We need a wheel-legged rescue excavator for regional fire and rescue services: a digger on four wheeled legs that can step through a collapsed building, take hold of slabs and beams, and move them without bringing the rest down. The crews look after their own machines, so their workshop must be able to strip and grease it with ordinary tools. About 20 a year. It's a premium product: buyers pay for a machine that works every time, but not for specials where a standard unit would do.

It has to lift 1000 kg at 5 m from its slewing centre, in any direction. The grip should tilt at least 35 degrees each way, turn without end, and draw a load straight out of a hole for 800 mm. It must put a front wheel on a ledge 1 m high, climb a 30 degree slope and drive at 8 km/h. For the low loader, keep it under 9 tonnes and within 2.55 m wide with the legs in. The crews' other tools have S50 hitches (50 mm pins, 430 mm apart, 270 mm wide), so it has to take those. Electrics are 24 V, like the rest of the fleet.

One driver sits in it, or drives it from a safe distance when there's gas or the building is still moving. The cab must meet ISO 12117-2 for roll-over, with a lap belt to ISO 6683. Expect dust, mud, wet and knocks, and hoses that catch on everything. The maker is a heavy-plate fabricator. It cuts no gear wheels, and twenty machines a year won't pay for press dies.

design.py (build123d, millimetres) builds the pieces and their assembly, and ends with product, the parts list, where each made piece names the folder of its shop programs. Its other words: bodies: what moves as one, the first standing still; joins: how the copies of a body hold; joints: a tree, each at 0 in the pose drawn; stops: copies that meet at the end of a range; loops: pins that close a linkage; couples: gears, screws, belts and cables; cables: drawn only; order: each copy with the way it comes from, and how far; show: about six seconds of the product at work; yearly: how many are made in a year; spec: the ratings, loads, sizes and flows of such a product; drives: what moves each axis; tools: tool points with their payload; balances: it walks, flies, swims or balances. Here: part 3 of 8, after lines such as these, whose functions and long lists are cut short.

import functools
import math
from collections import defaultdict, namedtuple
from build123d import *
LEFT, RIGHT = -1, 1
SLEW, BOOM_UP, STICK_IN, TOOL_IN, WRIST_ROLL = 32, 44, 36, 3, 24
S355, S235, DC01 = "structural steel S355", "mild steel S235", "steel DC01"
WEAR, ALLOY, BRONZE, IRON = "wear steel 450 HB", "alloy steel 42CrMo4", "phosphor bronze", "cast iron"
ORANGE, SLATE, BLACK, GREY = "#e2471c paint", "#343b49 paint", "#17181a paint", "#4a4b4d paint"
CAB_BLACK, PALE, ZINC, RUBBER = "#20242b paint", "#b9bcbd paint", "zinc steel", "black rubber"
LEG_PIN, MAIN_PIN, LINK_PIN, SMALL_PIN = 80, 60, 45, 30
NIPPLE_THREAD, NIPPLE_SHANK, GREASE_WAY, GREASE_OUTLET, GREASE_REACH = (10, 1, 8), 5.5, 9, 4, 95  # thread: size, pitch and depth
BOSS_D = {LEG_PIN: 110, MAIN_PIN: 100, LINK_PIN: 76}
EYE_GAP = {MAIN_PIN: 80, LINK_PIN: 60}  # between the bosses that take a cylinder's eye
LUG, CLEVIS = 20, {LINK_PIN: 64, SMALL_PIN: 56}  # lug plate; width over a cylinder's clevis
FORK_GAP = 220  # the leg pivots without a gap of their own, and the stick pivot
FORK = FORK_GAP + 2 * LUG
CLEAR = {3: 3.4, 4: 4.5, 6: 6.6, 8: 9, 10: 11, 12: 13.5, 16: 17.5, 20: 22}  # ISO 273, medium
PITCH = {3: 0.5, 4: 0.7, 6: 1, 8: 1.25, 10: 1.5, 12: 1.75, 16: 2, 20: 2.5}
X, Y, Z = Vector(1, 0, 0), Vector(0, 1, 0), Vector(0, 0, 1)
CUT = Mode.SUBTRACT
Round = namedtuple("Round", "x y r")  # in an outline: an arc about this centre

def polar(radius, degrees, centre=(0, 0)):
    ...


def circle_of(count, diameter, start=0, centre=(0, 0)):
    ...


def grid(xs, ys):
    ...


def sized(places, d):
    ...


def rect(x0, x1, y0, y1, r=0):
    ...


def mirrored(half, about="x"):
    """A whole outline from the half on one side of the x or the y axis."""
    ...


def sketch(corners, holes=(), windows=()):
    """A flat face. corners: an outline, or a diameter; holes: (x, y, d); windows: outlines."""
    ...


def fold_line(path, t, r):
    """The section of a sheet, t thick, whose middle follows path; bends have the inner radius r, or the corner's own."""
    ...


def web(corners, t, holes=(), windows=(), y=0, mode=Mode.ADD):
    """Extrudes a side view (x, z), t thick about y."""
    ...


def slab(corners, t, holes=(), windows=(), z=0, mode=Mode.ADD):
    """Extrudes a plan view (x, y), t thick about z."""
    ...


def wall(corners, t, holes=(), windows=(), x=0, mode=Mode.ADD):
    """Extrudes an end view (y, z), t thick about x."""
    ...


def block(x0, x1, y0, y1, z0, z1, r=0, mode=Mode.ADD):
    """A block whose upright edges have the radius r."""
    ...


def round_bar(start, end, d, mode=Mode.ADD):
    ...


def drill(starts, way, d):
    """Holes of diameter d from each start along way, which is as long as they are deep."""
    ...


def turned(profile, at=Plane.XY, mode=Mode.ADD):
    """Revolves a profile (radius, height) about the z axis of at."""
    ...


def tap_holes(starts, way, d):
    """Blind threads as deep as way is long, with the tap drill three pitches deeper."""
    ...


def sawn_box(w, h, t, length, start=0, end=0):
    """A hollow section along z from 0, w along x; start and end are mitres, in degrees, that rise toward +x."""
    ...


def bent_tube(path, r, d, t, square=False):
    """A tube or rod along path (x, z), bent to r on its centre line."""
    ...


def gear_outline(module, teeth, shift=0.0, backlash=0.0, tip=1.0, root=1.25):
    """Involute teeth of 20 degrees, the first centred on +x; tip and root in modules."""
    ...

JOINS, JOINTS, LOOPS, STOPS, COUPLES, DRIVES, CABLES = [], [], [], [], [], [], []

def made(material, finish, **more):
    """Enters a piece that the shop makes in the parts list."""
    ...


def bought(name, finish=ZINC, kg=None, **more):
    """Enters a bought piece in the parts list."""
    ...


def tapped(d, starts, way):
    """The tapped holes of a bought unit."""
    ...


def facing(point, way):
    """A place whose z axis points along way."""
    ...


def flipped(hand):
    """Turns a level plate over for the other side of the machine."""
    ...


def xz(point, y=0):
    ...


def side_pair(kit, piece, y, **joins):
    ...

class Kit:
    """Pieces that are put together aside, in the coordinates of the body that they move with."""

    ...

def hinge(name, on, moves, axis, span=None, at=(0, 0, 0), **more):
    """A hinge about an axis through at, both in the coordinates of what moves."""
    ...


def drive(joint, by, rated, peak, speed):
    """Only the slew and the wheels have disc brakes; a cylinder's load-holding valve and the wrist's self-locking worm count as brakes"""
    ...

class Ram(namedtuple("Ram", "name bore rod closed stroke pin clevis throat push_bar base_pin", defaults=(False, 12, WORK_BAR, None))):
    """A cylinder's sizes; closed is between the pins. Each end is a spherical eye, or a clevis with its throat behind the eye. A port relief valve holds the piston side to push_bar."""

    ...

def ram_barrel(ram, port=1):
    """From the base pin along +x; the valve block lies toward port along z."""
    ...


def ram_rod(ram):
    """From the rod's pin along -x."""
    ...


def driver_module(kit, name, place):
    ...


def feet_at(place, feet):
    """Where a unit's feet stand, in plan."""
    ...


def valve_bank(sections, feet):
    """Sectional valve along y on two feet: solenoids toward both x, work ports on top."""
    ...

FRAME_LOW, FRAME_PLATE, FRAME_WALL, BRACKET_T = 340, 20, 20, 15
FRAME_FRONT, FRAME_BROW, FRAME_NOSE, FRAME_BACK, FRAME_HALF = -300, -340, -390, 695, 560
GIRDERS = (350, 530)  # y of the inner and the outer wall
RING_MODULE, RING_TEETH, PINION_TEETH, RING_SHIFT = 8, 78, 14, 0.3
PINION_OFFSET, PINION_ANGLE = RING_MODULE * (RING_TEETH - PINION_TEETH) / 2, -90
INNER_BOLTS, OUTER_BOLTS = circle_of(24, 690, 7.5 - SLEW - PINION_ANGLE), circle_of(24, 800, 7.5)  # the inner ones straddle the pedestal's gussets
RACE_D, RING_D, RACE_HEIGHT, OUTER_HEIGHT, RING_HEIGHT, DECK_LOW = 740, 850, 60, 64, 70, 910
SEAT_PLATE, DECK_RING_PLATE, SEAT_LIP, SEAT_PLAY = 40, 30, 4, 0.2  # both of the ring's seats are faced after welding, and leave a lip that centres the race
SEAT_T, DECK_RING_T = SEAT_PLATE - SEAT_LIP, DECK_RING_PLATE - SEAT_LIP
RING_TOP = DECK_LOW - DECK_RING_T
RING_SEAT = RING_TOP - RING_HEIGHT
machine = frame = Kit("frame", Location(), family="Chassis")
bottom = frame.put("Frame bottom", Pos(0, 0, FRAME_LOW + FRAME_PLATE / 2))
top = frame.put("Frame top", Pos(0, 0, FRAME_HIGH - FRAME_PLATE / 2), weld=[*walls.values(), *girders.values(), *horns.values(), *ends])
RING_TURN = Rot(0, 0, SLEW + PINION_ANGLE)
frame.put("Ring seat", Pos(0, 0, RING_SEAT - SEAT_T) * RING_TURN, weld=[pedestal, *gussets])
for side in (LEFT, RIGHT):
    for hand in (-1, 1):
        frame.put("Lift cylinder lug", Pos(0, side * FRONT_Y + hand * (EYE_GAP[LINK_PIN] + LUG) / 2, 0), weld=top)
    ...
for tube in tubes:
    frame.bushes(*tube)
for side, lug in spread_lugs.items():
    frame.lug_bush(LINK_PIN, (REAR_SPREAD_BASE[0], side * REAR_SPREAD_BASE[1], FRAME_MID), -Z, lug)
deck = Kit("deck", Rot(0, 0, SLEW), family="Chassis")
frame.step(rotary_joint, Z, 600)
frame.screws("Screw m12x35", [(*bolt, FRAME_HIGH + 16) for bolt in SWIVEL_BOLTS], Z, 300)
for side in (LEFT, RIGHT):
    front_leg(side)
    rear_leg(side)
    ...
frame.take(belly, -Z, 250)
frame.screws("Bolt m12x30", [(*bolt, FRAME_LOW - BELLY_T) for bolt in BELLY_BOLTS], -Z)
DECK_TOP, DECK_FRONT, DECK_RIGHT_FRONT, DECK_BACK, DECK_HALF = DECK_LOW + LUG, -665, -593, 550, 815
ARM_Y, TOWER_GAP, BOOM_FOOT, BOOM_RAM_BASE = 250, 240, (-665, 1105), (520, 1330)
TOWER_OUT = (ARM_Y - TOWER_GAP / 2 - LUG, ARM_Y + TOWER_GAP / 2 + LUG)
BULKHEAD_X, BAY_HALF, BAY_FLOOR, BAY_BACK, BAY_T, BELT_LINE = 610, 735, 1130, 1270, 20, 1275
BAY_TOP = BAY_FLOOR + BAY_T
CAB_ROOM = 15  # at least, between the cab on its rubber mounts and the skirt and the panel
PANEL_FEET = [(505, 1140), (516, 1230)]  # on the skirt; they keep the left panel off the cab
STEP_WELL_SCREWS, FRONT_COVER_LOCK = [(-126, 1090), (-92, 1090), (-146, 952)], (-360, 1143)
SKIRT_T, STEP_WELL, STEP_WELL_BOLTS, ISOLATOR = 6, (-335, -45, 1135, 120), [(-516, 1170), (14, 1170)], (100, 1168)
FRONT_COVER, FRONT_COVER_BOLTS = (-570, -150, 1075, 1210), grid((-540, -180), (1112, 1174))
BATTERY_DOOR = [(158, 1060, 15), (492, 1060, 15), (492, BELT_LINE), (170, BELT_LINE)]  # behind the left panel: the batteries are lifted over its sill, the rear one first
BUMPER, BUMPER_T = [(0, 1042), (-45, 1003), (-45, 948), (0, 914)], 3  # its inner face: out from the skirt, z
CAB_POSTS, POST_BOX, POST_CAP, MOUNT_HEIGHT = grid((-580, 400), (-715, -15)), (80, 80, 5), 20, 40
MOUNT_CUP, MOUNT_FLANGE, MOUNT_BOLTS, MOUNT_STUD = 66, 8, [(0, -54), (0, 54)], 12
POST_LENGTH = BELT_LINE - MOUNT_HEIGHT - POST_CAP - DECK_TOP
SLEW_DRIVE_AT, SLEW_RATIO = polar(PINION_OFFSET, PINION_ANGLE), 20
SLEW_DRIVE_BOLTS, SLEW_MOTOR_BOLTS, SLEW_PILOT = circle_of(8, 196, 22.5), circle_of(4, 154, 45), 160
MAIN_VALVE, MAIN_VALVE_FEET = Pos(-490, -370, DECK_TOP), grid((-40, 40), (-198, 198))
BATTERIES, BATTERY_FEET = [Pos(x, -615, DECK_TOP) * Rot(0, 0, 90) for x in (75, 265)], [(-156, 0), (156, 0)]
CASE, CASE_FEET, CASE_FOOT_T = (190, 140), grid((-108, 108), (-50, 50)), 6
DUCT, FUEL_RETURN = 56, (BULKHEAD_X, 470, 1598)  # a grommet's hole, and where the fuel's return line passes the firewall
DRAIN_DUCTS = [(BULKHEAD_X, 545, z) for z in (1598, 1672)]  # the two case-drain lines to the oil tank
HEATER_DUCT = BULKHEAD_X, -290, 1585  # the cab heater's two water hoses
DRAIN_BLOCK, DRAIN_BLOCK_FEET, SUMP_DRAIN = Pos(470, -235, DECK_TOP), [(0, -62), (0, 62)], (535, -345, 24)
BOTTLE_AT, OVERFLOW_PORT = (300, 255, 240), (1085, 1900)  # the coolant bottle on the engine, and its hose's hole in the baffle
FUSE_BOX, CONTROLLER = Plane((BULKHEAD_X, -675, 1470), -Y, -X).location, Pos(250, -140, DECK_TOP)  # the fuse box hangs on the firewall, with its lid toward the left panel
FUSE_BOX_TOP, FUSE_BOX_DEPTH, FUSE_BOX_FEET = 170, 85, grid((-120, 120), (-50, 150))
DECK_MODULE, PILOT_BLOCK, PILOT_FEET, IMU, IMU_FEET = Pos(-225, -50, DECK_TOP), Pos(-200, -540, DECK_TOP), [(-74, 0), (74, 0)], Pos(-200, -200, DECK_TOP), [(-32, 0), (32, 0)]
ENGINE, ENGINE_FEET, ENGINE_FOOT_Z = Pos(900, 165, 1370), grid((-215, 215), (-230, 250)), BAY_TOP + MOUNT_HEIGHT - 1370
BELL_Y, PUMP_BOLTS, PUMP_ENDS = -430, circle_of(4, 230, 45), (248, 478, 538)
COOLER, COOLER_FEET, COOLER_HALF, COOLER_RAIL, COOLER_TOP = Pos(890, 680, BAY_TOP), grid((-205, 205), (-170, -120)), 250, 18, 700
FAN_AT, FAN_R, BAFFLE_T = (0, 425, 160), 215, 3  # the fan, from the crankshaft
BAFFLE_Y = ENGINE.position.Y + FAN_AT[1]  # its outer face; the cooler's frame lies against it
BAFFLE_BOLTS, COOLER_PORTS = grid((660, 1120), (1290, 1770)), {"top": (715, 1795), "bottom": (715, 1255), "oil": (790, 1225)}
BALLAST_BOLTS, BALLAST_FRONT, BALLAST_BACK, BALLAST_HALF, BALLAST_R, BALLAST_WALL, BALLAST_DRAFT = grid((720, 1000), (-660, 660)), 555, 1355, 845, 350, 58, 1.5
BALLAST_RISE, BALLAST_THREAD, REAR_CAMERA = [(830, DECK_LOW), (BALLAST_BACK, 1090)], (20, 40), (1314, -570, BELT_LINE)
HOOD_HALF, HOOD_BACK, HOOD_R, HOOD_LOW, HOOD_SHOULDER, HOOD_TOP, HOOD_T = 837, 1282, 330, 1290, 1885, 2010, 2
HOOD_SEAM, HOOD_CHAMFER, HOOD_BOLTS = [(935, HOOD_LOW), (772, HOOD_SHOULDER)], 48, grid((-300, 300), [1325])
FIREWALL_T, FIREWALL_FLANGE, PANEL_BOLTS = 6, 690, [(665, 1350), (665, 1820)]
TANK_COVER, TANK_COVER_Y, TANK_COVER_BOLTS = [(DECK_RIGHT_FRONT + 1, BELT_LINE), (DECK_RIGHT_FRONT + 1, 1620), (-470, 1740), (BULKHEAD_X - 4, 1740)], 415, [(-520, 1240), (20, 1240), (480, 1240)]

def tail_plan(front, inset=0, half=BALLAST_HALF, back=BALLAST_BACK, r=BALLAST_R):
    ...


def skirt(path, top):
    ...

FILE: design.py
@made(S235, SLATE)
def make_left_skirt():
    x, y = DECK_FRONT + SKIRT_T / 2, SKIRT_T / 2 - DECK_HALF
    with BuildPart() as p:
        skirt([(DECK_RIGHT_FRONT, TOWER_OUT[0] - 2), (x, -20), (x, y), (DECK_BACK, y)], BELT_LINE - CAB_ROOM)
        web(rect(*STEP_WELL[:2], DECK_LOW, STEP_WELL[2], 8), 2 * SKIRT_T, y=y, mode=CUT)
        wall(rect(FRONT_COVER[0] + 60, FRONT_COVER[1] - 60, FRONT_COVER[2] + 15, FRONT_COVER[3] - 15, 20), 2 * SKIRT_T, x=x, mode=CUT)
        web(BATTERY_DOOR, 2 * SKIRT_T, y=y, mode=CUT)
        drill([xz(bolt, -DECK_HALF) for bolt in STEP_WELL_BOLTS], Y * SKIRT_T, CLEAR[12])
        drill([xz(ISOLATOR, -DECK_HALF)], Y * SKIRT_T, 64)
        drill([(ISOLATOR[0], -DECK_HALF, ISOLATOR[1] + z) for z in (-44, 44)], Y * SKIRT_T, 6)
        drill([(DECK_FRONT, *bolt) for bolt in FRONT_COVER_BOLTS], X * SKIRT_T, 6)
    return p.part


@made(S235, SLATE)
def make_right_skirt():
    x, y = DECK_RIGHT_FRONT + SKIRT_T / 2, DECK_HALF - SKIRT_T / 2
    with BuildPart() as p:
        skirt([(x, TOWER_OUT[1]), (x, y), (DECK_BACK, y)], BELT_LINE - 3)
    return p.part


@made(S235, BLACK)
def make_step_well():
    (x0, x1, _, deep), y = STEP_WELL, 1.5 * SKIRT_T - DECK_HALF
    with BuildPart() as p:
        slab(fold_line([(STEP_WELL_BOLTS[0][0] - 22, y), (x0 - 5, y), (x0 + 15, y + deep), (x1 - 15, y + deep), (x1 + 5, y), (STEP_WELL_BOLTS[1][0] + 22, y)], SKIRT_T, 8), 280, z=DECK_TOP + 141)
        drill([xz(bolt, y - SKIRT_T) for bolt in STEP_WELL_BOLTS], Y * (2 * SKIRT_T), CLEAR[12])
        drill([xz(screw, y + deep - SKIRT_T) for screw in STEP_WELL_SCREWS], Y * (2 * SKIRT_T), 6)
    return p.part


@made(S235, SLATE)
def make_front_cover():
    with BuildPart() as p:
        wall(rect(*FRONT_COVER, 12), 3, holes=[*sized(FRONT_COVER_BOLTS, CLEAR[6]), (*FRONT_COVER_LOCK, 22)])
    return p.part


def bumper(length, mitre=None):
    """Along x from 0, standing toward -y; mitre: the x of an end that meets its neighbour round a corner."""
    with BuildLine(Plane.YZ.offset(-60)) as line:
        FilletPolyline(*BUMPER, radius=5)
    faces = [Face.extrude(edge, X * (length + 120)) for edge in line.line.edges()]
    for x, way in ((0, X), (length, -X)):
        faces = [face.split(Plane((x, 0, 0), z_dir=way - Y * (x == mitre))) for face in faces]
    inside = Shell(faces)
    with BuildPart() as p:
        add(Solid.thicken(inside, -math.copysign(BUMPER_T, inside.faces().sort_by(Axis.Y)[0].normal_at().Y)))
    return p.part


BUMPERS = {"front": DECK_HALF - 20, "step": STEP_WELL[0] - DECK_FRONT, "left": DECK_BACK - STEP_WELL[1], "right": DECK_BACK - DECK_RIGHT_FRONT, "short": DECK_HALF - TOWER_OUT[1]}


@made(S235, SLATE)
def make_front_bumper():
    return bumper(BUMPERS["front"], BUMPERS["front"])


@made(S235, SLATE)
def make_step_bumper():
    return bumper(BUMPERS["step"], 0)


@made(S235, SLATE)
def make_left_bumper():
    return bumper(BUMPERS["left"])


@made(S235, SLATE)
def make_right_bumper():
    return bumper(BUMPERS["right"], BUMPERS["right"])


@made(S235, SLATE)
def make_short_bumper():
    return bumper(BUMPERS["short"], 0)


@made(S235, SLATE)
def make_bumper_end():
    with BuildPart() as p:
        wall([BUMPER[0], (*BUMPER[1], 5), (*BUMPER[2], 5), BUMPER[3]], BUMPER_T)
    return p.part


@made(S355, SLATE)
def make_cab_post():
    return sawn_box(*POST_BOX, POST_LENGTH)


@made(S355, SLATE)
def make_cab_post_cap():
    with BuildPart() as p:
        slab([Round(0, -48, 24), (44, -44, 8), (44, 44, 8), Round(0, 48, 24), (-44, 44, 8), (-44, -44, 8)], POST_CAP, holes=[(0, 0, MOUNT_CUP + 1), *sized(MOUNT_BOLTS, 12)])
    return p.part


@bought("captive cab mount for roll-over structures: flanged steel cup, rubber cone, steel core tapped M16 with rebound plate; bears 3 kN, retains 60 kN", RUBBER, 1.6, threads=tapped(16, [(0, 0, MOUNT_HEIGHT)], -Z * 50))
def make_cab_mount():
    """The rebound plate, at the foot of the core, is wider than the cup's neck: steel holds the cab if the rubber tears."""
    r = MOUNT_CUP / 2
    with BuildPart() as p:
        slab([Round(0, -48, 20), Round(0, 0, 42), Round(0, 48, 20), Round(0, 0, 42)], MOUNT_FLANGE, holes=sized(MOUNT_BOLTS, CLEAR[12]), z=MOUNT_FLANGE / 2)
        turned([(0, -48), (r - 2, -48), (r - 2, -38), (14, -38), (14, -32), (r, -32), (r, 0), (36, 0), (36, MOUNT_FLANGE), (27, MOUNT_HEIGHT - 6), (30, MOUNT_HEIGHT - 6), (30, MOUNT_HEIGHT), (0, MOUNT_HEIGHT)])
        drill([(0, 0, MOUNT_HEIGHT)], -Z * 50, 16)
    return p.part


@bought("rubber mount 70 x 40, M12 stud and M12 socket, 3 kN", RUBBER, 0.45, threads=[{"male": True, "d": 12, "pitch": PITCH[12], "from": [0, 0, 0], "to": [0, 0, -MOUNT_STUD]}, *tapped(12, [(0, 0, MOUNT_HEIGHT)], -Z * 22)])
def make_rubber_mount():
    with BuildPart() as p:
        turned([(0, -MOUNT_STUD), (6, -MOUNT_STUD), (6, 0), (35, 0), (35, 4), (31, MOUNT_HEIGHT / 2, 30), (35, MOUNT_HEIGHT - 4), (35, MOUNT_HEIGHT), (6, MOUNT_HEIGHT), (6, MOUNT_HEIGHT - 22), (0, MOUNT_HEIGHT - 22)])
    return p.part


def ballast_body(inset=0, front=BALLAST_FRONT):
    """The counterweight's outside; set in by its wall, its hollow."""
    (x0, z0), (x1, z1) = BALLAST_RISE
    lift = inset * math.hypot(x1 - x0, z1 - z0) / (x1 - x0)
    with BuildPart() as p:
        extrude(Plane.XY.offset(BELT_LINE) * sketch(tail_plan(front, inset)), BELT_LINE - DECK_LOW - inset, dir=-Z, taper=BALLAST_DRAFT)
        web([(x0 - (x1 - x0), 2 * z0 - z1 + lift), (x1, z1 + lift), (x1, 0)], 4 * BALLAST_HALF, mode=CUT)
    return p.part


def ballast_hollow():
    with BuildPart() as p:
        add(ballast_body(BALLAST_WALL, BALLAST_FRONT - 150))
        fillet(p.edges().filter_by(Axis.Y).filter_by(lambda e: BALLAST_FRONT < e.center().X < BALLAST_RISE[0][0]), 100)
        fillet(p.edges().filter_by(lambda e: max(v.Z for v in e.vertices()) < BELT_LINE - 1 and e.center().X > BALLAST_FRONT - 100 and abs(e.center().Y) > 1 or e.center().X > BALLAST_BACK - 100 and e.center().Z < BELT_LINE - 100), 18)
        extrude(Plane.XY.offset(DECK_LOW + 100) * sketch(rect(BALLAST_FRONT - 140, BULKHEAD_X + 30, -BAY_HALF - 12, BAY_HALF + 12)), 130, dir=-Z, taper=BALLAST_DRAFT)
        for bolt in BALLAST_BOLTS:
            turned([(0, DECK_LOW), (38, DECK_LOW), (28, BAY_FLOOR), (0, BAY_FLOOR)], Plane((*bolt, 0)), CUT)
        fillet(p.edges().filter_by(lambda e: max(v.Z for v in e.vertices()) < BAY_FLOOR - 1 and any(math.dist(tuple(e.center())[:2], bolt) < 45 for bolt in BALLAST_BOLTS)), 10)
    return p.part


@made(IRON, SLATE)
def make_counterweight():
    body, hollow = ballast_body(), ballast_hollow()
    with BuildPart() as p:
        add(body)
        add(hollow, mode=CUT)
        tap_holes([(*bolt, BAY_FLOOR) for bolt in BALLAST_BOLTS], -Z * BALLAST_THREAD[1], BALLAST_THREAD[0])
    return p.part


@bought("self-adhesive side reflector 56, amber", "#e0541c plastic", 0.02, material="acrylic")
def make_reflector():
    with BuildPart() as p:
        turned([(0, 0), (28, 0), (28, 11, 7), (0, 11)])
    return p.part


@bought("self-adhesive rear camera on its post, 24 V 0.2 A, Ethernet", SLATE, 0.5)
def make_rear_camera():
    with BuildPart() as p:
        block(-20, 24, -35, 35, 0, 6, 8)
        block(-12, 16, -14, 14, 6, 140, 5)
        block(-12, 32, -26, 26, 140, 172, 6)
        round_bar((32, 0, 156), (38, 0, 156), 22)
    return p.part


@bought("self-adhesive rating plate 100 x 110", GREY, 0.05, material="aluminium 5052-H32")
def make_rating_plate():
    with BuildPart() as p:
        slab(rect(-50, 50, -55, 55, 8), 1.5, z=0.75)
    return p.part


# ---- Slew drive, about its axis from the deck's top
SLEW_DRIVE = f"planetary slew drive {SLEW_RATIO}:1, 4.5 kNm, piston motor 50 cm3 280 bar, spring-applied wet disc brake, hardened pinion module {RING_MODULE} x {PINION_TEETH}"


@bought(SLEW_DRIVE, GREY, 22, threads=tapped(10, [(*bolt, 175) for bolt in SLEW_MOTOR_BOLTS], -Z * 20))
def make_slew_gearbox():
    pilot, nose = (SLEW_PILOT - 0.06) / 2, RING_TOP - DECK_TOP
    with BuildPart() as p:
        turned([(35.1, nose), (60, nose), (60, -LUG), (pilot, -LUG), (pilot, 0), (115, 0), (115, 20), (80, 20), (80, 75), (84, 80), (84, 175), (12.2, 175), (12.2, 165), (70, 165), (70, 70), (35.1, 70)])
        drill([(*bolt, 0) for bolt in SLEW_DRIVE_BOLTS], Z * 20, CLEAR[12])
        drill([(*bolt, 175) for bolt in SLEW_MOTOR_BOLTS], -Z * 20, 10)
    return p.part


@bought(SLEW_DRIVE, "steel", 14)
def make_slew_pinion():
    """Pinion, shaft and the carrier with its planets."""
    low = RING_SEAT + SEAT_LIP + 2 - DECK_TOP
    with BuildPart() as p:
        extrude(Plane.XY.offset(low) * gear_outline(RING_MODULE, PINION_TEETH, RING_SHIFT, 0.4, tip=0.9), RACE_HEIGHT, dir=Z)
        turned([(0, low), (35, low), (35, 70.2), (66, 70.2), (66, 90), (0, 90)])
        for spot in circle_of(3, 82):
            round_bar((*spot, 90), (*spot, 158), 56)
    return p.part


@bought(SLEW_DRIVE, GREY, 11)
def make_slew_motor():
    with BuildPart() as p:
        turned([(56, 175), (86, 175), (86, 190), (66, 190), (66, 280), (0, 280), (0, 272), (56, 272)])
        block(-70, 70, -42, 42, 280, 322, 10)  # cross-port relief valves
        drill([(*bolt, 175) for bolt in SLEW_MOTOR_BOLTS], Z * 15, CLEAR[10])
    return p.part


@bought(SLEW_DRIVE, "steel", 5)
def make_slew_rotor():
    """Sun wheel, shaft, brake discs and cylinder block."""
    with BuildPart() as p:
        turned([(0, 90.2), (12, 90.2), (12, 180), (45, 180), *[(r, 200 + 10 * k + dz) for k in range(4) for r, dz in ((45, 0), (55, 0), (55, 4), (45, 4))], (45, 271.8), (0, 271.8)])
    return p.part


# ---- Power pack, about the crankshaft
POWER_PACK = "power pack: four-cylinder turbo diesel 3.3 l 55.4 kW, 24 V starter 4 kW, alternator 60 A, fan, air cleaner, see-through coolant bottle 1.5 l, and silencer in an insulating jacket"


@bought(POWER_PACK, GREY, 293, threads=tapped(12, [(x, BELL_Y, z) for x, z in PUMP_BOLTS], Y * 24))
def make_engine():
    fitted = [engine_fan(), air_cleaner(), silencer()]
    with BuildPart() as p:
        web([(-95, -200, 20), (95, -200, 20), (150, -60, 40), (150, 60, 40), (105, 140), (105, 380, 10), (70, 385), (70, 455, 25), (-70, 455, 25), (-70, 385), (-105, 380, 10), (-105, 140), (-150, 60, 40), (-150, -60, 40)], 640, y=-10)
        turned([(0, 330), (205, 330), (205, 400), (150, -BELL_Y), (0, -BELL_Y)], Plane.XZ)  # SAE 4 flywheel housing
        for foot in ENGINE_FEET:
            block(*sorted((foot[0] * 0.4, foot[0] * 1.15)), foot[1] - 35, foot[1] + 35, ENGINE_FOOT_Z, ENGINE_FOOT_Z + 15, 8)
        for start, end, d in (((-195, -330, 30), (-195, -90, 30), 105), ((165, 140, 200), (165, 310, 200), 135), ((-135, -260, 300), (-135, 240, 300), 75), ((135, -260, 320), (135, 100, 320), 70),
                              ((190, -130, 385), (190, 10, 385), 130), ((0, 310, 0), (0, 350, 0), 150), ((0, 310, 160), (0, 390, 160), 110), ((140, -170, 70), (250, -170, 70), 90),
                              ((140, -280, 20), (235, -280, 190), 12), ((235, -284, 205), (235, -276, 205), 40), ((100, 20, 110), (215, 20, 200), 45)):
            round_bar(start, end, d)  # starter, alternator, manifolds, turbocharger, pulleys; toward the engine door, oil filter, dipstick and oil filler
        block(100, BOTTLE_AT[0] + 30, BOTTLE_AT[1], BOTTLE_AT[1] + 8, BOTTLE_AT[2] + 40, BOTTLE_AT[2] + 90)  # the coolant bottle's bracket
        add(fitted)
        drill([(*foot, ENGINE_FOOT_Z) for foot in ENGINE_FEET], Z * 15, CLEAR[12])
        drill([(x, BELL_Y, z) for x, z in PUMP_BOLTS], Y * 24, 12)
    return p.part


def engine_fan():
    with BuildPart() as p:
        round_bar((0, 390, 160), (0, 440, 160), 130)
        for k in range(7):
            web([polar(r, 360 * k / 7 + a, FAN_AT[::2]) for r, a in ((55, -18), (FAN_R, -14), (FAN_R, 14), (55, 18))], 12, y=FAN_AT[1])
    return p.part


def air_cleaner():
    with BuildPart() as p:
        turned([(0, -240), (88, -240, 15), (88, -170), (82, -170), (82, 130, 15), (35, 130), (35, 190), (0, 190)], Plane((-100, 0, 537), X, Y))
        block(-70, -40, -120, 60, 455, 490)
    return p.part


def silencer():
    with BuildPart() as p:
        turned([(0, -300), (78, -300, 20), (78, 180, 20), (0, 180)], Plane((150, 0, 532), X, Y))
        block(40, 130, -250, -200, 455, 500)
        round_bar((200, -240, 490), (HOOD_BACK - ENGINE.position.X + 8, -240, 430), 56)  # the tail pipe ends outside the hood
    return p.part


@bought("pump stack: power-limited load-sensing piston pump 63 cm3 280 bar with 2 inch inlet; travel pump 71 cm3 400 bar with 24 V displacement control and a charge pump that also gives the pilot oil", BLACK, 88)
def make_pumps():
    work, travel, charge = (BELL_Y - end for end in PUMP_ENDS)
    with BuildPart() as p:
        round_bar((0, BELL_Y, 0), (0, BELL_Y - 18, 0), 270)
        for start, end, d in ((BELL_Y - 18, work, 190), (work, travel, 176), (travel, charge, 120)):
            round_bar((0, start, 0), (0, end, 0), d)
        block(-45, 45, work + 25, BELL_Y - 60, 60, 140, 8)
        block(-48, 48, travel + 40, work - 40, 60, 150, 8)
        drill([(x, BELL_Y, z) for x, z in PUMP_BOLTS], -Y * 18, CLEAR[12])
    return p.part


@bought("radiator pack 500 x 680: water, oil and charge air, with fan frame", BLACK, 34, threads=tapped(8, [(x - COOLER.position.X, BAFFLE_Y - COOLER.position.Y, z - BAY_TOP) for x, z in BAFFLE_BOLTS], Y * 22))
def make_cooler():
    frame_y = BAFFLE_Y - COOLER.position.Y
    with BuildPart() as p:
        for x in (-205, 205):
            block(x - 16, x + 16, -190, 20, 0, COOLER_RAIL, 6)
        block(-COOLER_HALF, COOLER_HALF, -55, 55, COOLER_RAIL, COOLER_TOP, 14)
        web(rect(-COOLER_HALF + 4, COOLER_HALF - 4, COOLER_RAIL, COOLER_TOP), -55 - frame_y, windows=[rect(-232, 238, 150, 605, 60)], y=(frame_y - 55) / 2)
        for x in range(-210, 210, 30):
            block(x + 5, x + 25, 45, 55, 70, 640, mode=CUT)
        round_bar((190, -10, COOLER_TOP), (190, -10, COOLER_TOP + 22), 50)
        drill([(*foot, 0) for foot in COOLER_FEET], Z * COOLER_RAIL, CLEAR[10])
        drill([(x - COOLER.position.X, frame_y, z - BAY_TOP) for x, z in BAFFLE_BOLTS], Y * 22, 8)
    return p.part


@made(S235, BLACK)
def make_cooler_baffle():
    """Shrouds the fan, and shuts the cooler's inlet side off from the engine's."""
    low, fan = BAY_TOP + COOLER_RAIL + 1, ENGINE.position + Vector(FAN_AT)
    outline = [(BULKHEAD_X + BAY_T + 3, low), (1265, low, 5), (1265, HOOD_SHOULDER - 4, 5), (1224, HOOD_SHOULDER - 4), (1216, HOOD_SHOULDER + 25), (1104, HOOD_TOP - 12), (BULKHEAD_X + FIREWALL_T + 3, HOOD_TOP - 12, 5),
               (BULKHEAD_X + FIREWALL_T + 3, BELT_LINE + 9), (BULKHEAD_X + BAY_T + 3, BELT_LINE + 9)]
    with BuildPart() as p:
        web(outline, BAFFLE_T, holes=[(fan.X, fan.Z, 2 * FAN_R + 16), *sized(BAFFLE_BOLTS, CLEAR[8]), *sized(COOLER_PORTS.values(), 50), (*OVERFLOW_PORT, DUCT)], y=BAFFLE_Y - BAFFLE_T / 2)
    return p.part


@bought(POWER_PACK, "white plastic", 0.35, material="PP")
def make_coolant_bottle():
    """Its back lies on y = 0. It stands in the engine door's opening: the coolant is checked and topped up here."""
    with BuildPart() as p:
        block(-50, 45, -125, 0, -90, 70, 20)
        turned([(0, 0), (20, 0), (20, 12), (26, 12), (26, 30, 4), (0, 30)], Plane((10, -85, 70)))
    return p.part


# ---- Valves, batteries and electronics under the cab
@bought("load-sensing valve bank, 8 sections, 24 V 0.8 A coils, 280 bar, 140 l/min, with main and port relief valves", GREY, 34)
def make_main_valve():
    return valve_bank(8, MAIN_VALVE_FEET)


@bought("pilot block with filter, 0.75 l accumulator, and 24 V slew brake and safety shut-off valves that vent to its tank port", ZINC, 6)
def make_pilot_block():
    with BuildPart() as p:
        slab(rect(-88, 88, -40, 40, 6), 8, holes=sized(PILOT_FEET, CLEAR[8]), z=4)
        block(-45, 45, -40, 40, 8, 70, 4)
        turned([(0, 70), (16, 70), (16, 85), (58, 100, 35), (58, 200, 45), (0, 200)])
    return p.part


@bought("drain manifold, 4 ports G3/8 and G1/2 in, G3/4 out", "aluminium", 0.9)
def make_drain_block():
    with BuildPart() as p:
        slab(rect(-25, 25, -76, 76, 6), 8, holes=sized(DRAIN_BLOCK_FEET, CLEAR[8]), z=4)
        block(-25, 25, -45, 45, 8, 80, 4)
    return p.part


@bought("starter battery 12 V 70 Ah in its hold-down tray", "black plastic", 19)
def make_battery():
    with BuildPart() as p:
        slab(rect(-170, 170, -90, 90, 8), 6, holes=sized(BATTERY_FEET, CLEAR[8]), z=3)
        block(-139, 139, -87, 87, 6, 178, 8)
        for x in (-110, 110):
            round_bar((x, 58, 178), (x, 58, 196), 18)
    return p.part


def socket_row(sockets):
    for k in range(sockets):
        web(rect(44 * k - 22 * sockets + 5, 44 * k - 22 * sockets + 39, 14, 38, 5), 18, y=-CASE[1] / 2 - 9)


def cased(height, sockets):
    """A sealed, finned case on a flange, with keyed sockets toward -y."""
    x, y = CASE[0] / 2, CASE[1] / 2
    with BuildPart() as p:
        slab(rect(-x - 24, x + 24, -y, y, 6), CASE_FOOT_T, holes=sized(CASE_FEET, CLEAR[6]), z=CASE_FOOT_T / 2)
        block(-x, x, -y, y, CASE_FOOT_T, height, 8)
        for k in range(-3, 4):
            block(24 * k - 7, 24 * k + 7, -y, y, height - 8, height, mode=CUT)
        socket_row(sockets)
    return p.part


@bought("end-opening fuse box 24 V 100 A with main contactor and two-channel safety relay", "black plastic", 2.6)
def make_fuse_box():
    """Fuses and relay plug in from +x, under a lid with two thumb screws."""
    x, y = CASE[0] / 2, CASE[1] / 2
    with BuildPart() as p:
        slab(rect(-x - 37, x + 37, -y, FUSE_BOX_TOP, 6), CASE_FOOT_T, holes=sized(FUSE_BOX_FEET, CLEAR[6]), z=CASE_FOOT_T / 2)
        block(-x, x, -y, FUSE_BOX_TOP, CASE_FOOT_T, FUSE_BOX_DEPTH - 3, 8)
        wall(rect(-y - 3, FUSE_BOX_TOP + 3, 15, FUSE_BOX_DEPTH, 6), 24, x=x)
        for screw in (0, FUSE_BOX_TOP - y):
            round_bar((x + 12, screw, 50), (x + 24, screw, 50), 20)
        socket_row(4)
    return p.part


@bought("mobile machine controller 24 V, 4 CAN, with radio remote receiver", "aluminium", 1.8)
def make_controller():
    return cased(55, 3)


@bought("inertial sensor 24 V, CAN, IP67", "aluminium", 0.2)
def make_inertial_sensor():
    with BuildPart() as p:
        slab(rect(-42, 42, -24, 24, 6), CASE_FOOT_T, holes=sized(IMU_FEET, CLEAR[6]), z=CASE_FOOT_T / 2)
        block(-22, 22, -24, 24, CASE_FOOT_T, 32, 4)
    return p.part


@bought("battery isolator 24 V 250 A with key, in a sunk bezel", "black plastic", 0.5)
def make_isolator():
    with BuildPart() as p:
        turned([(0, -55), (31, -55), (31, 0), (58, 0), (58, 6), (34, 6), (28, 1), (0, 1)])
        block(-24, 24, -6, 6, 1, 22, 4)
        drill([(0, y, 0) for y in (-44, 44)], Z * 6, CLEAR[6])
    return p.part


plate = deck.put("Deck plate", Pos(0, 0, DECK_LOW + LUG / 2))
deck.put("Deck ring", Pos(0, 0, DECK_LOW) * Rot(180, 0, 0), -Z, weld=plate)
arm_plane = deck.seen_from(Pos(0, ARM_Y, 0))
ram_lugs = side_pair(arm_plane, "Boom cylinder lug", (EYE_GAP[MAIN_PIN] + LUG) / 2, weld=plate)
towers = side_pair(arm_plane, "Tower", (TOWER_GAP + LUG) / 2, weld=plate)
tower_rings = [arm_plane.put("Tower ring", facing(xz(BOOM_FOOT, way.Y * (TOWER_GAP + 3 * LUG) / 2), way), way, weld=tower) for way, tower in zip((-Y, Y), towers)]
boom_anchors = arm_plane.bosses(MAIN_PIN, TOWER_GAP + 2 * LUG + 10, *BOOM_RAM_BASE, zip(towers, ram_lugs))
deck.put("Torque plate", Pos(0, 0, DECK_TOP + BRACKET_T / 2), weld=plate)
bulkhead = deck.put("Bulkhead", Pos(BULKHEAD_X + BAY_T / 2, 0, 0), X, weld=[plate, *towers, *ram_lugs])
floor = deck.put("Engine floor", Pos(0, 0, BAY_FLOOR + BAY_T / 2), X, weld=bulkhead)
for y in (-380, 120, 380):
    deck.put("Engine floor gusset", Pos(0, y, 0), X, 700, weld=[bulkhead, floor])
for y, _ in HOOD_BOLTS:
    deck.put("Hood bracket", Pos((HOOD_BACK - HOOD_T + BAY_BACK) / 2, y, 0), X, weld=floor)
deck.put("Tank drain", facing((*SUMP_DRAIN[:2], DECK_LOW), -Z), -Z, weld=plate)  # the engine's oil runs here by a hose, and is let out under the deck
firewall = deck.put("Firewall", weld=bulkhead)
left_skirt, right_skirt = deck.put("Left skirt", weld=plate), deck.put("Right skirt", weld=plate)
for way, spots, side_skirt in ((-Y, PANEL_FEET, left_skirt), (Y, TANK_COVER_BOLTS, right_skirt)):
    deck.stand_offs(8, HOOD_HALF - HOOD_T - DECK_HALF, [xz(spot, way.Y * DECK_HALF) for spot in spots], way, side_skirt, "Cab")
for name, start, turn, wall_, ends in (("front", (DECK_FRONT, -20), -90, left_skirt, [0]), ("step", (DECK_FRONT, -DECK_HALF), 0, left_skirt, [1]), ("left", (STEP_WELL[1], -DECK_HALF), 0, left_skirt, [0, 1]),
                                       ("right", (DECK_BACK, DECK_HALF), 180, right_skirt, [0]), ("short", (DECK_RIGHT_FRONT, DECK_HALF), -90, right_skirt, [1])):
    edge = deck.seen_from(Pos(*start) * Rot(0, 0, turn))
    caps = [edge.put("Bumper end", Pos(abs(end * BUMPERS[name] - BUMPER_T / 2), 0, 0), -Y, weld=wall_) for end in ends]
    edge.put(f"{name.capitalize()} bumper", way=-Y, weld=[wall_, *caps])
for spot in CAB_POSTS:
    deck.put("Cab post cap", Pos(*spot, DECK_TOP + POST_LENGTH + POST_CAP / 2), weld=deck.put("Cab post", Pos(*spot, DECK_TOP), weld=plate))
deck.put("Step well", travel=400)
deck.screws("Bolt m12x30", [xz(bolt, -DECK_HALF) for bolt in STEP_WELL_BOLTS], -Y)
deck.screws("Nut m12", [xz(bolt, 2 * SKIRT_T - DECK_HALF) for bolt in STEP_WELL_BOLTS], Y, 25)
deck.screws("Screw m6x12", [xz(screw, SKIRT_T - DECK_HALF + STEP_WELL[3]) for screw in STEP_WELL_SCREWS], -Y)
deck.put("Cover lock", facing((DECK_FRONT - 3, *FRONT_COVER_LOCK), -X), -X, press=deck.put("Front cover", Pos(DECK_FRONT - 1.5, 0, 0), -X))
deck.screws("Screw m6x12", [(DECK_FRONT - 3, *bolt) for bolt in FRONT_COVER_BOLTS], -X)

inner_race = frame.copy("Slew inner race", Pos(0, 0, RING_SEAT) * RING_TURN)
deck.step([inner_race, deck.copy("Slew outer race", Pos(0, 0, RING_SEAT))], -Z)
deck.screws("Bolt m16x90", [(*bolt, RING_TOP - OUTER_HEIGHT) for bolt in OUTER_BOLTS], -Z, 100)
gearbox = deck.seen_from(Pos(*SLEW_DRIVE_AT, DECK_TOP) * Rot(0, 0, PINION_ANGLE))
pinion, rotor = Kit("slew pinion", gearbox.frame), Kit("slew rotor", gearbox.frame)
slew_drive = [gearbox.copy("Slew motor"), rotor.copy("Slew rotor"), pinion.copy("Slew pinion"), gearbox.copy("Slew gearbox")]
gearbox.step(slew_drive, Z)
gearbox.screws("Screw m12x35", [(*bolt, 20) for bolt in SLEW_DRIVE_BOLTS], Z, 400)
gearbox.screws("Screw m10x30", [(*bolt, 190) for bolt in SLEW_MOTOR_BOLTS], Z, 200)
hinge("slew", frame, deck, Z, at=(0, 0, DECK_LOW))
hinge("slew pinion", deck, pinion, Z)
hinge("slew rotor", deck, rotor, Z)
COUPLES += [{"follows": "slew pinion", "drive": "slew", "ratio": -RING_TEETH / PINION_TEETH, "between": [slew_drive[2], inner_race]},
            {"follows": "slew rotor", "drive": "slew pinion", "ratio": SLEW_RATIO, "between": slew_drive[1:3], "unit": True}]
drive("slew", slew_drive[:2], 18000, 22000, 60)  # 223 N m at 280 bar x 111 x 0.9

deck.bolt_down("Main valve", MAIN_VALVE, MAIN_VALVE_FEET, 12, "Bolt m10x25")
deck.bolt_down("Pilot block", PILOT_BLOCK, PILOT_FEET, 8, "Bolt m8x20")
for battery in BATTERIES:
    deck.bolt_down("Battery", battery, BATTERY_FEET, 6, "Bolt m8x20")
deck.bolt_down("Drain block", DRAIN_BLOCK, DRAIN_BLOCK_FEET, 8, "Bolt m8x20")
for duct in (FUEL_RETURN, HEATER_DUCT, *DRAIN_DUCTS):
    deck.put("Grommet", facing(duct, -X), -X, 40, glue=firewall)
deck.bolt_down("Fuse box", FUSE_BOX, FUSE_BOX_FEET, CASE_FOOT_T, "Screw m6x12", 200)
for piece, place, feet in (("Controller", CONTROLLER, CASE_FEET), ("Inertial sensor", IMU, IMU_FEET)):
    deck.bolt_down(piece, place, feet, CASE_FOOT_T, "Screw m6x12")
deck.bolt_down("Isolator", Plane(xz(ISOLATOR, -DECK_HALF), X, -Y).location, [(0, -44), (0, 44)], 6, "Screw m6x12", 100)
deck_module = driver_module(deck, "deck module", DECK_MODULE)
ballast = deck.put("Counterweight", way=-Z, travel=400)
deck.screws("Bolt m20x50", [(*bolt, BAY_TOP) for bolt in BALLAST_BOLTS], Z)
cooling = deck.aside("cooler and baffle")
cooling.put("Cooler", COOLER)
cooling.put("Grommet", facing(xz(OVERFLOW_PORT, BAFFLE_Y - BAFFLE_T), -Y), -Y, 40, glue=cooling.put("Cooler baffle", way=-Y))
cooling.screws("Bolt m8x20", [xz(bolt, BAFFLE_Y - BAFFLE_T) for bolt in BAFFLE_BOLTS], -Y)
deck.take(cooling, Z, 900)
deck.seen_from(COOLER).screws("Screw m10x40", [(*foot, COOLER_RAIL) for foot in COOLER_FEET], Z, 45)
deck.step([deck.copy("Rubber mount", Pos(*foot, BAY_TOP)) for foot in feet_at(ENGINE, ENGINE_FEET)], Z, 40)
power = deck.aside("power pack", ENGINE)
power.step([power.copy("Engine"), power.copy("Coolant bottle", Pos(*BOTTLE_AT))], Z)
power.put("Pumps", way=-Y)
power.screws("Screw m12x35", [(x, BELL_Y - 18, z) for x, z in PUMP_BOLTS], -Y)
deck.steps.append({"group": power.name, "steps": power.steps})
deck.path(["@" + power.name], -Y * 30, Z * 900)
deck.seen_from(ENGINE).screws("Screw m12x35", [(*foot, ENGINE_FOOT_Z + 15) for foot in ENGINE_FEET[::-1]], Z, 40, lambda at: [Y * (-760 - at.Y), Z * 900])
for side in (LEFT, RIGHT):
    flank = deck.seen_from(Pos(0, side * BALLAST_HALF, BELT_LINE) * Rot(-side * (90 + BALLAST_DRAFT), 0, 0))
    flank.put("Reflector", Pos(850, side * 118, 0), glue=ballast)
    if side == LEFT:
        flank.put("Rating plate", Pos(728, -148, 0), glue=ballast)
for spot in CAB_POSTS:
    deck.bolt_down("Cab mount", Pos(*spot, BELT_LINE - MOUNT_HEIGHT), MOUNT_BOLTS, MOUNT_FLANGE, "Bolt m12x30", 100)
deck.put("Rear camera", Pos(*REAR_CAMERA), glue=ballast)
machine.take(deck)


def past_the_gussets(at):
    """A ring screw's way out: forward from between the front gussets, or else rearward over a gusset's toe."""
    if at.X < -abs(at.Y):
        return [X * (FRAME_BROW - at.X), Y * -at.Y, -X * 700]
    lane = math.copysign(GIRDERS[0], at.Y) if at.X < abs(at.Y) else at.Y
    return [Y * (lane - at.Y)] * (lane != at.Y) + [X * (400 - at.X), Y * -lane, X * 700]


frame.screws("Screw m16x70", [(*bolt, RING_SEAT - SEAT_T) for bolt in feet_at(RING_TURN, INNER_BOLTS)], -Z, 90, past_the_gussets)

# ======================================================================== boom: x from the foot pin to the stick pin
BOOM_LENGTH, BOOM_WIDTH, BOOM_WEB, BOOM_FLANGE = 2220, 220, 12, 10
BOOM_HEEL, BOOM_LUG = (185, 345), (650, 325)  # pins of the boom cylinder and the stick cylinder
BOOM_BOX_END, BOOM_FLOOR, BOOM_STIRRUP = 2000, -68, 960
BOOM_SEAM = [(505, -86), (505, 402)]  # each side is two plates, butt-welded right through
BOOM_BACK = [(50, 78), (260, 180), (745, 188), (BOOM_BOX_END - 12, 98)]
BOOM_INSIDE = BOOM_WIDTH - 2 * BOOM_WEB
BOOM_HOSES_IN, BOOM_HOSES_OUT, BOOM_CLAMP, HOSE_WINDOW = 1080, 1330, 1690, (110, 78, 60)  # the last: half length, half width and corner radius
GUIDE_AT, GUIDE_BOLTS, GUIDE_T = (1995, 62), [(-35, 0), (35, 0)], 6
HOSE, HOSE_PITCH, TRUNK_HOSE, SUCTION_HOSE = 20, 24, 28, 63  # over 1/2 inch hose; over 3/4 inch, for the whole flow of a pump; over 2 inch

BOOM_RAM = Ram("Boom cylinder", 160, 70, 900, 590, MAIN_PIN)
STICK_RAM = Ram("Stick cylinder", 115, 60, 1200, 830, MAIN_PIN)


def on_boom_back(x):
    """The top plate's middle plane at x."""
    (x0, z0), (x1, z1) = next(pair for pair in zip(BOOM_BACK, BOOM_BACK[1:]) if x <= pair[1][0])
    slope = (z1 - z0) / (x1 - x0)
    return Plane((x, 0, z0 + slope * (x - x0)), (1, 0, slope), (-slope, 0, 1))


@made(S355, ORANGE)
def make_boom_side():
    with BuildPart() as p:
        web([BOOM_SEAM[0], (BOOM_BOX_END, BOOM_SEAM[0][1]), (BOOM_BOX_END, 112), (735, 208, 25), Round(*BOOM_LUG, 68), BOOM_SEAM[1]], BOOM_WEB, holes=[(*BOOM_LUG, BOSS_D[MAIN_PIN])])
    return p.part


@made(S355, ORANGE)
def make_boom_foot_side():
    with BuildPart() as p:
        web([Round(0, 0, 74), (160, -100, 300), *BOOM_SEAM, Round(*BOOM_HEEL, 78)], BOOM_WEB, holes=sized([(0, 0), BOOM_HEEL], BOSS_D[MAIN_PIN]))
    return p.part


@made(S355, ORANGE)
def make_boom_inner_lug():
    """Stands on the top plate on each side of the two cylinders' eyes, and ties the inner ends of their bosses together."""
    foot = [tuple(on_boom_back(x).offset(BOOM_FLANGE / 2).origin)[::2] for x in (170, 245, 275, 715)]
    with BuildPart() as p:
        web([*foot[:2], (BOOM_BACK[1][0] - 2, BOOM_BACK[1][1] + 7), *foot[2:], Round(*BOOM_LUG, 64), Round(*BOOM_HEEL, 72)], LUG, holes=sized([BOOM_HEEL, BOOM_LUG], BOSS_D[MAIN_PIN]))
    return p.part


def hose_window(x=0):
    length, width, r = HOSE_WINDOW
    return rect(x - length, x + length, -width, width, r)


@made(S355, ORANGE)
def make_window_doubler():
    """Inside the boom, beside a hose window: a pair gives back the section that the window takes."""
    with BuildPart() as p:
        web(mirrored([(260, 0), (260, 8), (140, 40, 100)], "y"), BOOM_INSIDE / 2 - HOSE_WINDOW[1])
    return p.part


@made(S355, ORANGE)
def make_boom_top():
    with BuildPart() as p:
        web(fold_line(BOOM_BACK, BOOM_FLANGE, 30), BOOM_INSIDE)
        extrude(on_boom_back(BOOM_HOSES_OUT) * sketch(hose_window()), BOOM_FLANGE, both=True, mode=CUT)
    return p.part


@made(S355, ORANGE)
def make_boom_bottom():
    with BuildPart() as p:
        slab(rect(70, BOOM_BOX_END - 12, -BOOM_INSIDE / 2, BOOM_INSIDE / 2), BOOM_FLANGE, windows=[hose_window(BOOM_HOSES_IN)])
    return p.part


@made(S355, ORANGE)
def make_boom_bulkhead():
    with BuildPart() as p:
        wall(rect(-BOOM_INSIDE / 2, BOOM_INSIDE / 2, BOOM_FLOOR + BOOM_FLANGE / 2, 92), BOOM_FLANGE, holes=[(0, 15, 70)])
    return p.part


@made(S355, ORANGE)
def make_boom_cheek():
    with BuildPart() as p:
        web([(1790, -72, 10), Round(BOOM_LENGTH, 0, 90), (2030, 102, 200), (1790, 118, 10)], LUG, holes=[(BOOM_LENGTH, 0, MAIN_PIN), *sized(feet_at(Pos(*GUIDE_AT), GUIDE_BOLTS), 10)])
    return p.part


@made(S235, ORANGE)
def make_hose_guide():
    """Bolted to a cheek at y = 0; its shelf carries the hoses past the stick's pivot."""
    with BuildPart() as p:
        wall(fold_line([(GUIDE_T / 2, -22), (GUIDE_T / 2, 91), (72, 91)], GUIDE_T, 8), 130)
        drill([xz(bolt) for bolt in GUIDE_BOLTS], Y * GUIDE_T, CLEAR[10])
    return p.part


@made(S235, ORANGE)
def make_boom_hose_bridge():  # one size over and under the boom
    with BuildPart() as p:
        wall(mirrored([(78, 56, 12), (78, 0), (BOOM_INSIDE / 2 - 4, 0), (BOOM_INSIDE / 2 - 4, 68, 20)], "y"), 12)
    return p.part


@made(S235, ORANGE)
def make_stick_hose_clamp():
    with BuildPart() as p:
        slab([(-38, 0), (38, 0), (32, 118, 20), (-32, 118, 20)], 20, windows=[rect(-14, 14, 22, 100, 12)])
    return p.part


@bought(BOOM_RAM.label(), ORANGE, BOOM_RAM.barrel_kg())
def make_boom_cylinder_barrel():
    return ram_barrel(BOOM_RAM)


@bought(BOOM_RAM.label(), "chrome", BOOM_RAM.rod_kg())
def make_boom_cylinder_rod():
    return ram_rod(BOOM_RAM)


@bought(STICK_RAM.label(), ORANGE, STICK_RAM.barrel_kg())
def make_stick_cylinder_barrel():
    with BuildPart() as p:
        add(ram_barrel(STICK_RAM, -1))
        turned(rect(STICK_RAM.radius - 2, STICK_RAM.radius + 5, STICK_RAM.floor - 8, STICK_RAM.floor + 45), Plane.YZ)  # the base cap's band
    return p.part


@bought(STICK_RAM.label(), "chrome", STICK_RAM.rod_kg())
def make_stick_cylinder_rod():
    return ram_rod(STICK_RAM)


boom = Kit("boom", deck.frame * Pos(BOOM_FOOT[0], ARM_Y, BOOM_FOOT[1]) * Rot(0, 0, 180) * Rot(0, -BOOM_UP, 0))
bottom = boom.put("Boom bottom", Pos(0, 0, BOOM_FLOOR))
bulkhead = boom.put("Boom bulkhead", Pos(BOOM_BOX_END - 30, 0, 0), weld=bottom)
doubler_y = (BOOM_INSIDE / 2 + HOSE_WINDOW[1]) / 2
doublers = side_pair(boom.seen_from(Pos(BOOM_HOSES_IN, 0, BOOM_FLOOR + BOOM_FLANGE / 2)), "Window doubler", doubler_y, weld=bottom)
sides = [boom.put("Boom side", Pos(0, hand * (BOOM_WIDTH - BOOM_WEB) / 2, 0), hand * Y, weld=[bottom, bulkhead, doubler]) for hand, doubler in zip((-1, 1), doublers)]
feet = [boom.put("Boom foot side", Pos(0, hand * (BOOM_WIDTH - BOOM_WEB) / 2, 0), hand * Y, weld=[bottom, side]) for hand, side in zip((-1, 1), sides)]
under_top = boom.seen_from(on_boom_back(BOOM_HOSES_OUT).offset(-BOOM_FLANGE / 2).location * Rot(0, 180, 0))
doublers = [under_top.put("Window doubler", Pos(0, hand * doubler_y, 0), -Z, weld=side) for hand, side in zip((-1, 1), sides)]
boom_top = boom.put("Boom top", weld=sides + feet + doublers)
inner_lugs = [boom.put("Boom inner lug", Pos(0, hand * (EYE_GAP[MAIN_PIN] + LUG) / 2, 0), weld=boom_top) for hand in (-1, 1)]
boom_cheeks = [boom.put("Boom cheek", Pos(0, hand * (BOOM_WIDTH + LUG) / 2, 0), hand * Y, weld=side) for hand, side in zip((-1, 1), sides)]
boom.put("Boom hose bridge", on_boom_back(BOOM_CLAMP).offset(BOOM_FLANGE / 2).location, weld=boom_top)
boom.put("Boom hose bridge", Pos(BOOM_STIRRUP, 0, BOOM_FLOOR - BOOM_FLANGE / 2) * Rot(180, 0, 0), -Z, weld=bottom)
heel_bosses, lug_bosses = (boom.bosses(MAIN_PIN, BOOM_WIDTH + 10, *pin, zip(plates, inner_lugs)) for pin, plates in ((BOOM_HEEL, feet), (BOOM_LUG, sides)))
boom.bushes(boom.pivot_tube(MAIN_PIN, TOWER_GAP, (0, 0, 0), Y, feet), MAIN_PIN, TOWER_GAP, (0, 0, 0), Y)
for hand in (-1, 1):
    cheek = boom.seen_from(Pos(*xz(GUIDE_AT, hand * FORK / 2)) * Rot(0, 0, 90 - 90 * hand))
    cheek.put("Hose guide", way=Y, travel=50)
    cheek.screws("Bolt m10x25", [xz(bolt, GUIDE_T) for bolt in GUIDE_BOLTS], Y, 30)

# ======================================================================== outer stick: x forward from its pivot
STICK_AXIS, STICK_TAIL, STICK_MOUTH, STICK_WIDTH, STICK_HEIGHT, STICK_WALL = 275, -585, 1120, 200, 250, 10
STICK_FLANGE = 20  # top and bottom plates: fully out, the pads press 125 kN into them close beside the sides, 190 MPa
STICK_LUG, TELESCOPE_BASE = (-470, 60), (-535, STICK_AXIS)
STICK_TOP, STICK_BOTTOM, STICK_INSIDE = STICK_AXIS + STICK_HEIGHT / 2, STICK_AXIS - STICK_HEIGHT / 2, STICK_WIDTH - 2 * STICK_WALL
COLLARS, COLLAR_T, COLLAR_RIBS = (815, STICK_MOUTH - 15), 15, (-88, 88)
STICK_CLAMP, CLAMP_FOOT_T, CLAMP_BOLTS = (440, 240), 6, grid((-50, 50), (-50, 50))
STICK_DOUBLER, DOUBLER_T, DOUBLER_BOLT, SPARE_BOLT = (607, 165, 345), 8, (740, 190), (512, 125)  # the doubler: rear edge, bottom and top
STICK_LOOP, STICK_LOOP_ROD, STICK_LOOP_Y = [(845, 0), (845, -58), (775, -58), (735, -30), (735, 0)], (24, 12, 0), 70  # the rod: bend radius, diameter, no bore
INNER_WIDTH, INNER_HEIGHT, INNER_WALL, INNER_TAIL = 150, 180, 12, 420
TELESCOPE_PORTS, HOSE_SLOT, PAD_ROWS = (-418, -390), (130, 18), (-52, 52)  # drawn in, the inner stick's tail passes these two hoses in a slot (length, half width), with a pad on each side
PAD_PLAY, PAD_LENGTH, PAD_BOLTS, SIDE_PAD_Z, PAD_WIDTH = 0.5, 160, (-55, 55), (-58, 58), INNER_WIDTH - 2 * PAD_ROWS[1]
PEG_D, PEG_HOLES, PEG_HEIGHT, PEG_SINK = (24, 30), (24.5, 30.5), (9, 12), (14, 8.5)  # shank and head; to the head and in all; the screw's counterbore
MOUTH_PADS, TAIL_PADS = 975, INNER_TAIL + 90  # the middle of each set of pads
PAD_T = (STICK_INSIDE - INNER_WIDTH) / 2 - PAD_PLAY
TELESCOPE_TIP, TELESCOPE_STROKE = (1750, STICK_AXIS), 900
TELESCOPE_RAM = Ram("Telescope cylinder", 80, 60, TELESCOPE_TIP[0] - TELESCOPE_BASE[0] - TELESCOPE_STROKE, TELESCOPE_STROKE, LINK_PIN, push_bar=175)  # pushes 88 kN; fully out it buckles at 400


@made(S355, ORANGE)
def make_stick_side():
    with BuildPart() as p:
        web([(STICK_TAIL, STICK_TOP), (STICK_TAIL, 130, 40), Round(*STICK_LUG, 68), (-130, -20, 200), Round(0, 0, 76), (190, 30, 200), (780, STICK_BOTTOM), (STICK_MOUTH, STICK_BOTTOM), (STICK_MOUTH, STICK_TOP)], STICK_WALL,
            holes=[*sized([(0, 0), STICK_LUG], BOSS_D[MAIN_PIN]), (*TELESCOPE_BASE, BOSS_D[LINK_PIN]), *sized(grid([MOUTH_PADS + x for x in PAD_BOLTS], [STICK_AXIS + z for z in SIDE_PAD_Z]), CLEAR[10]),
                   *sized([*feet_at(Pos(*STICK_CLAMP), CLAMP_BOLTS), DOUBLER_BOLT, SPARE_BOLT], 8), (MOUTH_PADS, STICK_AXIS, NIPPLE_THREAD[0])])
    return p.part


@made(S355, ORANGE)
def make_stick_inner_lug():
    """Under the bottom plate, on each side of the stick cylinder's eye."""
    with BuildPart() as p:
        web([(STICK_TAIL + 25, STICK_BOTTOM), Round(*STICK_LUG, 64), (-300, STICK_BOTTOM)], LUG, holes=[(*STICK_LUG, BOSS_D[MAIN_PIN])])
    return p.part


@made(S355, ORANGE)
def make_stick_doubler():
    back, low, high = STICK_DOUBLER
    with BuildPart() as p:
        web(rect(back, COLLARS[0] - COLLAR_T / 2, low, high, 6), DOUBLER_T, holes=[(*DOUBLER_BOLT, CLEAR[8])])
    return p.part


@made(S235, ORANGE)
def make_hose_clamp_foot():
    with BuildPart() as p:
        web(rect(-64, 64, -64, 64, 12), CLAMP_FOOT_T, holes=sized(CLAMP_BOLTS, CLEAR[8]))
    return p.part


def stick_flange(windows):
    with BuildPart() as p:
        slab(rect(STICK_TAIL, STICK_MOUTH, -STICK_INSIDE / 2, STICK_INSIDE / 2), STICK_FLANGE, holes=sized(grid([MOUTH_PADS + x for x in PAD_BOLTS], PAD_ROWS), CLEAR[10]), windows=windows)
    return p.part


@made(S355, ORANGE)
def make_stick_top():
    return stick_flange([])


@made(S355, ORANGE)
def make_stick_bottom():
    return stick_flange([rect(TELESCOPE_PORTS[0] - 25, TELESCOPE_PORTS[1] + 45, -HOSE_SLOT[1], HOSE_SLOT[1], 15)])  # for the telescope's hoses


@made(S355, ORANGE)
def make_stick_end():
    with BuildPart() as p:
        wall(rect(-STICK_WIDTH / 2, STICK_WIDTH / 2, -STICK_HEIGHT / 2, STICK_HEIGHT / 2, 3), 6)
    return p.part


@made(S355, ORANGE)
def make_stick_collar():
    y, z = STICK_WIDTH / 2, STICK_HEIGHT / 2
    with BuildPart() as p:
        wall(rect(-y - 28, y + 28, -z - 32, z + 32, 20), COLLAR_T, windows=[rect(-y, y, -z, z)])
    return p.part


@made(S355, ORANGE)
def make_collar_rib():
    with BuildPart() as p:
        slab(rect(COLLARS[0] + COLLAR_T / 2, COLLARS[1] - COLLAR_T / 2, -11, 11), 10)
    return p.part


@made(S235, ORANGE)
def make_stick_loop():
    return bent_tube(STICK_LOOP, *STICK_LOOP_ROD)


@made("acetal (POM)", "white plastic")
def make_flat_pad():
    """Lies on z = 0; a pair runs on each face of the inner stick, beside its corners. Two steel pegs take its drag, so that no screw bears on the plastic."""
    places = [(x, 0) for x in PAD_BOLTS]
    with BuildPart() as p:
        slab(rect(-PAD_LENGTH / 2, PAD_LENGTH / 2, -PAD_WIDTH / 2, PAD_WIDTH / 2, 6), PAD_T, holes=sized(places, PEG_HOLES[0]), z=PAD_T / 2)
        drill([(*place, PEG_HEIGHT[0]) for place in places], Z * PAD_T, PEG_HOLES[1])
    return p.part


def pad_peg(bore):
    """bore: the inner outline, from the top down."""
    (d, head), (neck, height) = PEG_D, PEG_HEIGHT
    with BuildPart() as p:
        turned([(d / 2 - 0.5, 0), (d / 2, 0.5), (d / 2, neck), (head / 2, neck), (head / 2, height), *bore])
    return p.part


@made(S355, ZINC)
def make_mouth_peg():
    return pad_peg([(5, PEG_HEIGHT[1]), (5, 0)])


@made(S355, ZINC)
def make_tail_peg():
    r, floor = PEG_SINK[0] / 2, PEG_HEIGHT[1] - PEG_SINK[1]
    return pad_peg([(r, PEG_HEIGHT[1]), (r, floor), (CLEAR[8] / 2, floor), (CLEAR[8] / 2, 0)])


@bought(TELESCOPE_RAM.label(), BLACK, TELESCOPE_RAM.barrel_kg())
def make_telescope_cylinder_barrel():
    return ram_barrel(TELESCOPE_RAM, -1)


@bought(TELESCOPE_RAM.label(), "chrome", TELESCOPE_RAM.rod_kg())
def make_telescope_cylinder_rod():
    return ram_rod(TELESCOPE_RAM)


stick = Kit("stick", boom.frame * Pos(BOOM_LENGTH, 0, 0) * Rot(0, STICK_IN, 0))
bottom = stick.put("Stick bottom", Pos(0, 0, STICK_BOTTOM + STICK_FLANGE / 2))
stick_sides = side_pair(stick, "Stick side", (STICK_WIDTH - STICK_WALL) / 2, weld=bottom)
top = stick.put("Stick top", Pos(0, 0, STICK_TOP - STICK_FLANGE / 2), weld=stick_sides)
inner_lugs = [stick.put("Stick inner lug", Pos(0, hand * (EYE_GAP[MAIN_PIN] + LUG) / 2, 0), -Z, weld=bottom) for hand in (-1, 1)]
tail_bosses = stick.bosses(MAIN_PIN, BOOM_WIDTH + 10, *STICK_LUG, zip(stick_sides, inner_lugs))
telescope_bosses = stick.bosses(LINK_PIN, STICK_WIDTH + 10, *TELESCOPE_BASE, stick_sides)
stick.put("Stick end", Pos(STICK_TAIL - 3, 0, STICK_AXIS), -X, weld=[top, *stick_sides])
for x in COLLARS:
    stick.put("Stick collar", Pos(x, 0, STICK_AXIS), X, 400, weld=[top, *stick_sides])
for hand, side in zip((-1, 1), stick_sides):
    stick.put("Stick doubler", Pos(0, hand * (STICK_WIDTH + DOUBLER_T) / 2, 0), hand * Y, weld=side)
    for z in COLLAR_RIBS:
        stick.put("Collar rib", Pos(0, hand * (STICK_WIDTH / 2 + 11), STICK_AXIS + z), hand * Y, weld=side)
stick.put("Stick loop", Pos(0, STICK_LOOP_Y, STICK_BOTTOM), -Z, weld=bottom)
stick.bushes(stick.pivot_tube(MAIN_PIN, FORK_GAP, (0, 0, 0), Y, stick_sides, "Chassis"), MAIN_PIN, FORK_GAP, (0, 0, 0), Y)
for hand, name in zip((-1, 1), ("far", "near")):
    face, out = hand * STICK_WIDTH / 2, hand * Y
    clamp = stick.aside(f"{name} hose clamp", Pos(*xz(STICK_CLAMP, face)) * flipped(hand))
    clamp.put("Stick hose clamp", Pos(0, CLAMP_FOOT_T, 0), Y, weld=clamp.put("Hose clamp foot", Pos(0, CLAMP_FOOT_T / 2, 0)))
    stick.take(clamp, out, 100)
    stick.screws("Bolt m8x20", [*(xz(bolt, face + hand * CLAMP_FOOT_T) for bolt in feet_at(Pos(*STICK_CLAMP), CLAMP_BOLTS)), xz(DOUBLER_BOLT, face + hand * DOUBLER_T)], out, 30)
    stick.screws("Screw m8x12", [xz(SPARE_BOLT, face)], out, 30)
    stick.screws("Grease nipple", [(MOUTH_PADS, face, STICK_AXIS)], out, 20)

# ======================================================================== inner stick and tool linkage, in the outer stick's coordinates
TOOL_PIN, ROCKER_PIN, TOOL_RAM_BASE = (2525, STICK_AXIS), (2280, STICK_AXIS), (1265, 690)
INNER_TOP, INNER_BOTTOM, INNER_INSIDE, INNER_BOX_END = STICK_AXIS + INNER_HEIGHT / 2, STICK_AXIS - INNER_HEIGHT / 2, INNER_WIDTH - 2 * INNER_WALL, 2370
NOSE_GAP = 170  # between the rockers, and between the wrist head's sides
ROCKER_LENGTH, LINK_LENGTH, HEAD_PIN = 380, 370, (240, 95)
LINK_WEB, LINK_Y, KNEE_BOSS = 15, 60, (NOSE_GAP - 2 - EYE_GAP[LINK_PIN]) // 2
GUARD_WIDTH, GUARD_T, GUARD_BOLTS = 294, 3, [(1255, 618), (1530, 562), (1820, 600)]
GUARD_SIDE = [(1205, 610), (1205, 790), (1848, 790), (1848, 532), (1594, 532)]
TRAY, TRAY_T = [(1210, 595), (1594, 517), (1850, 517)], 8
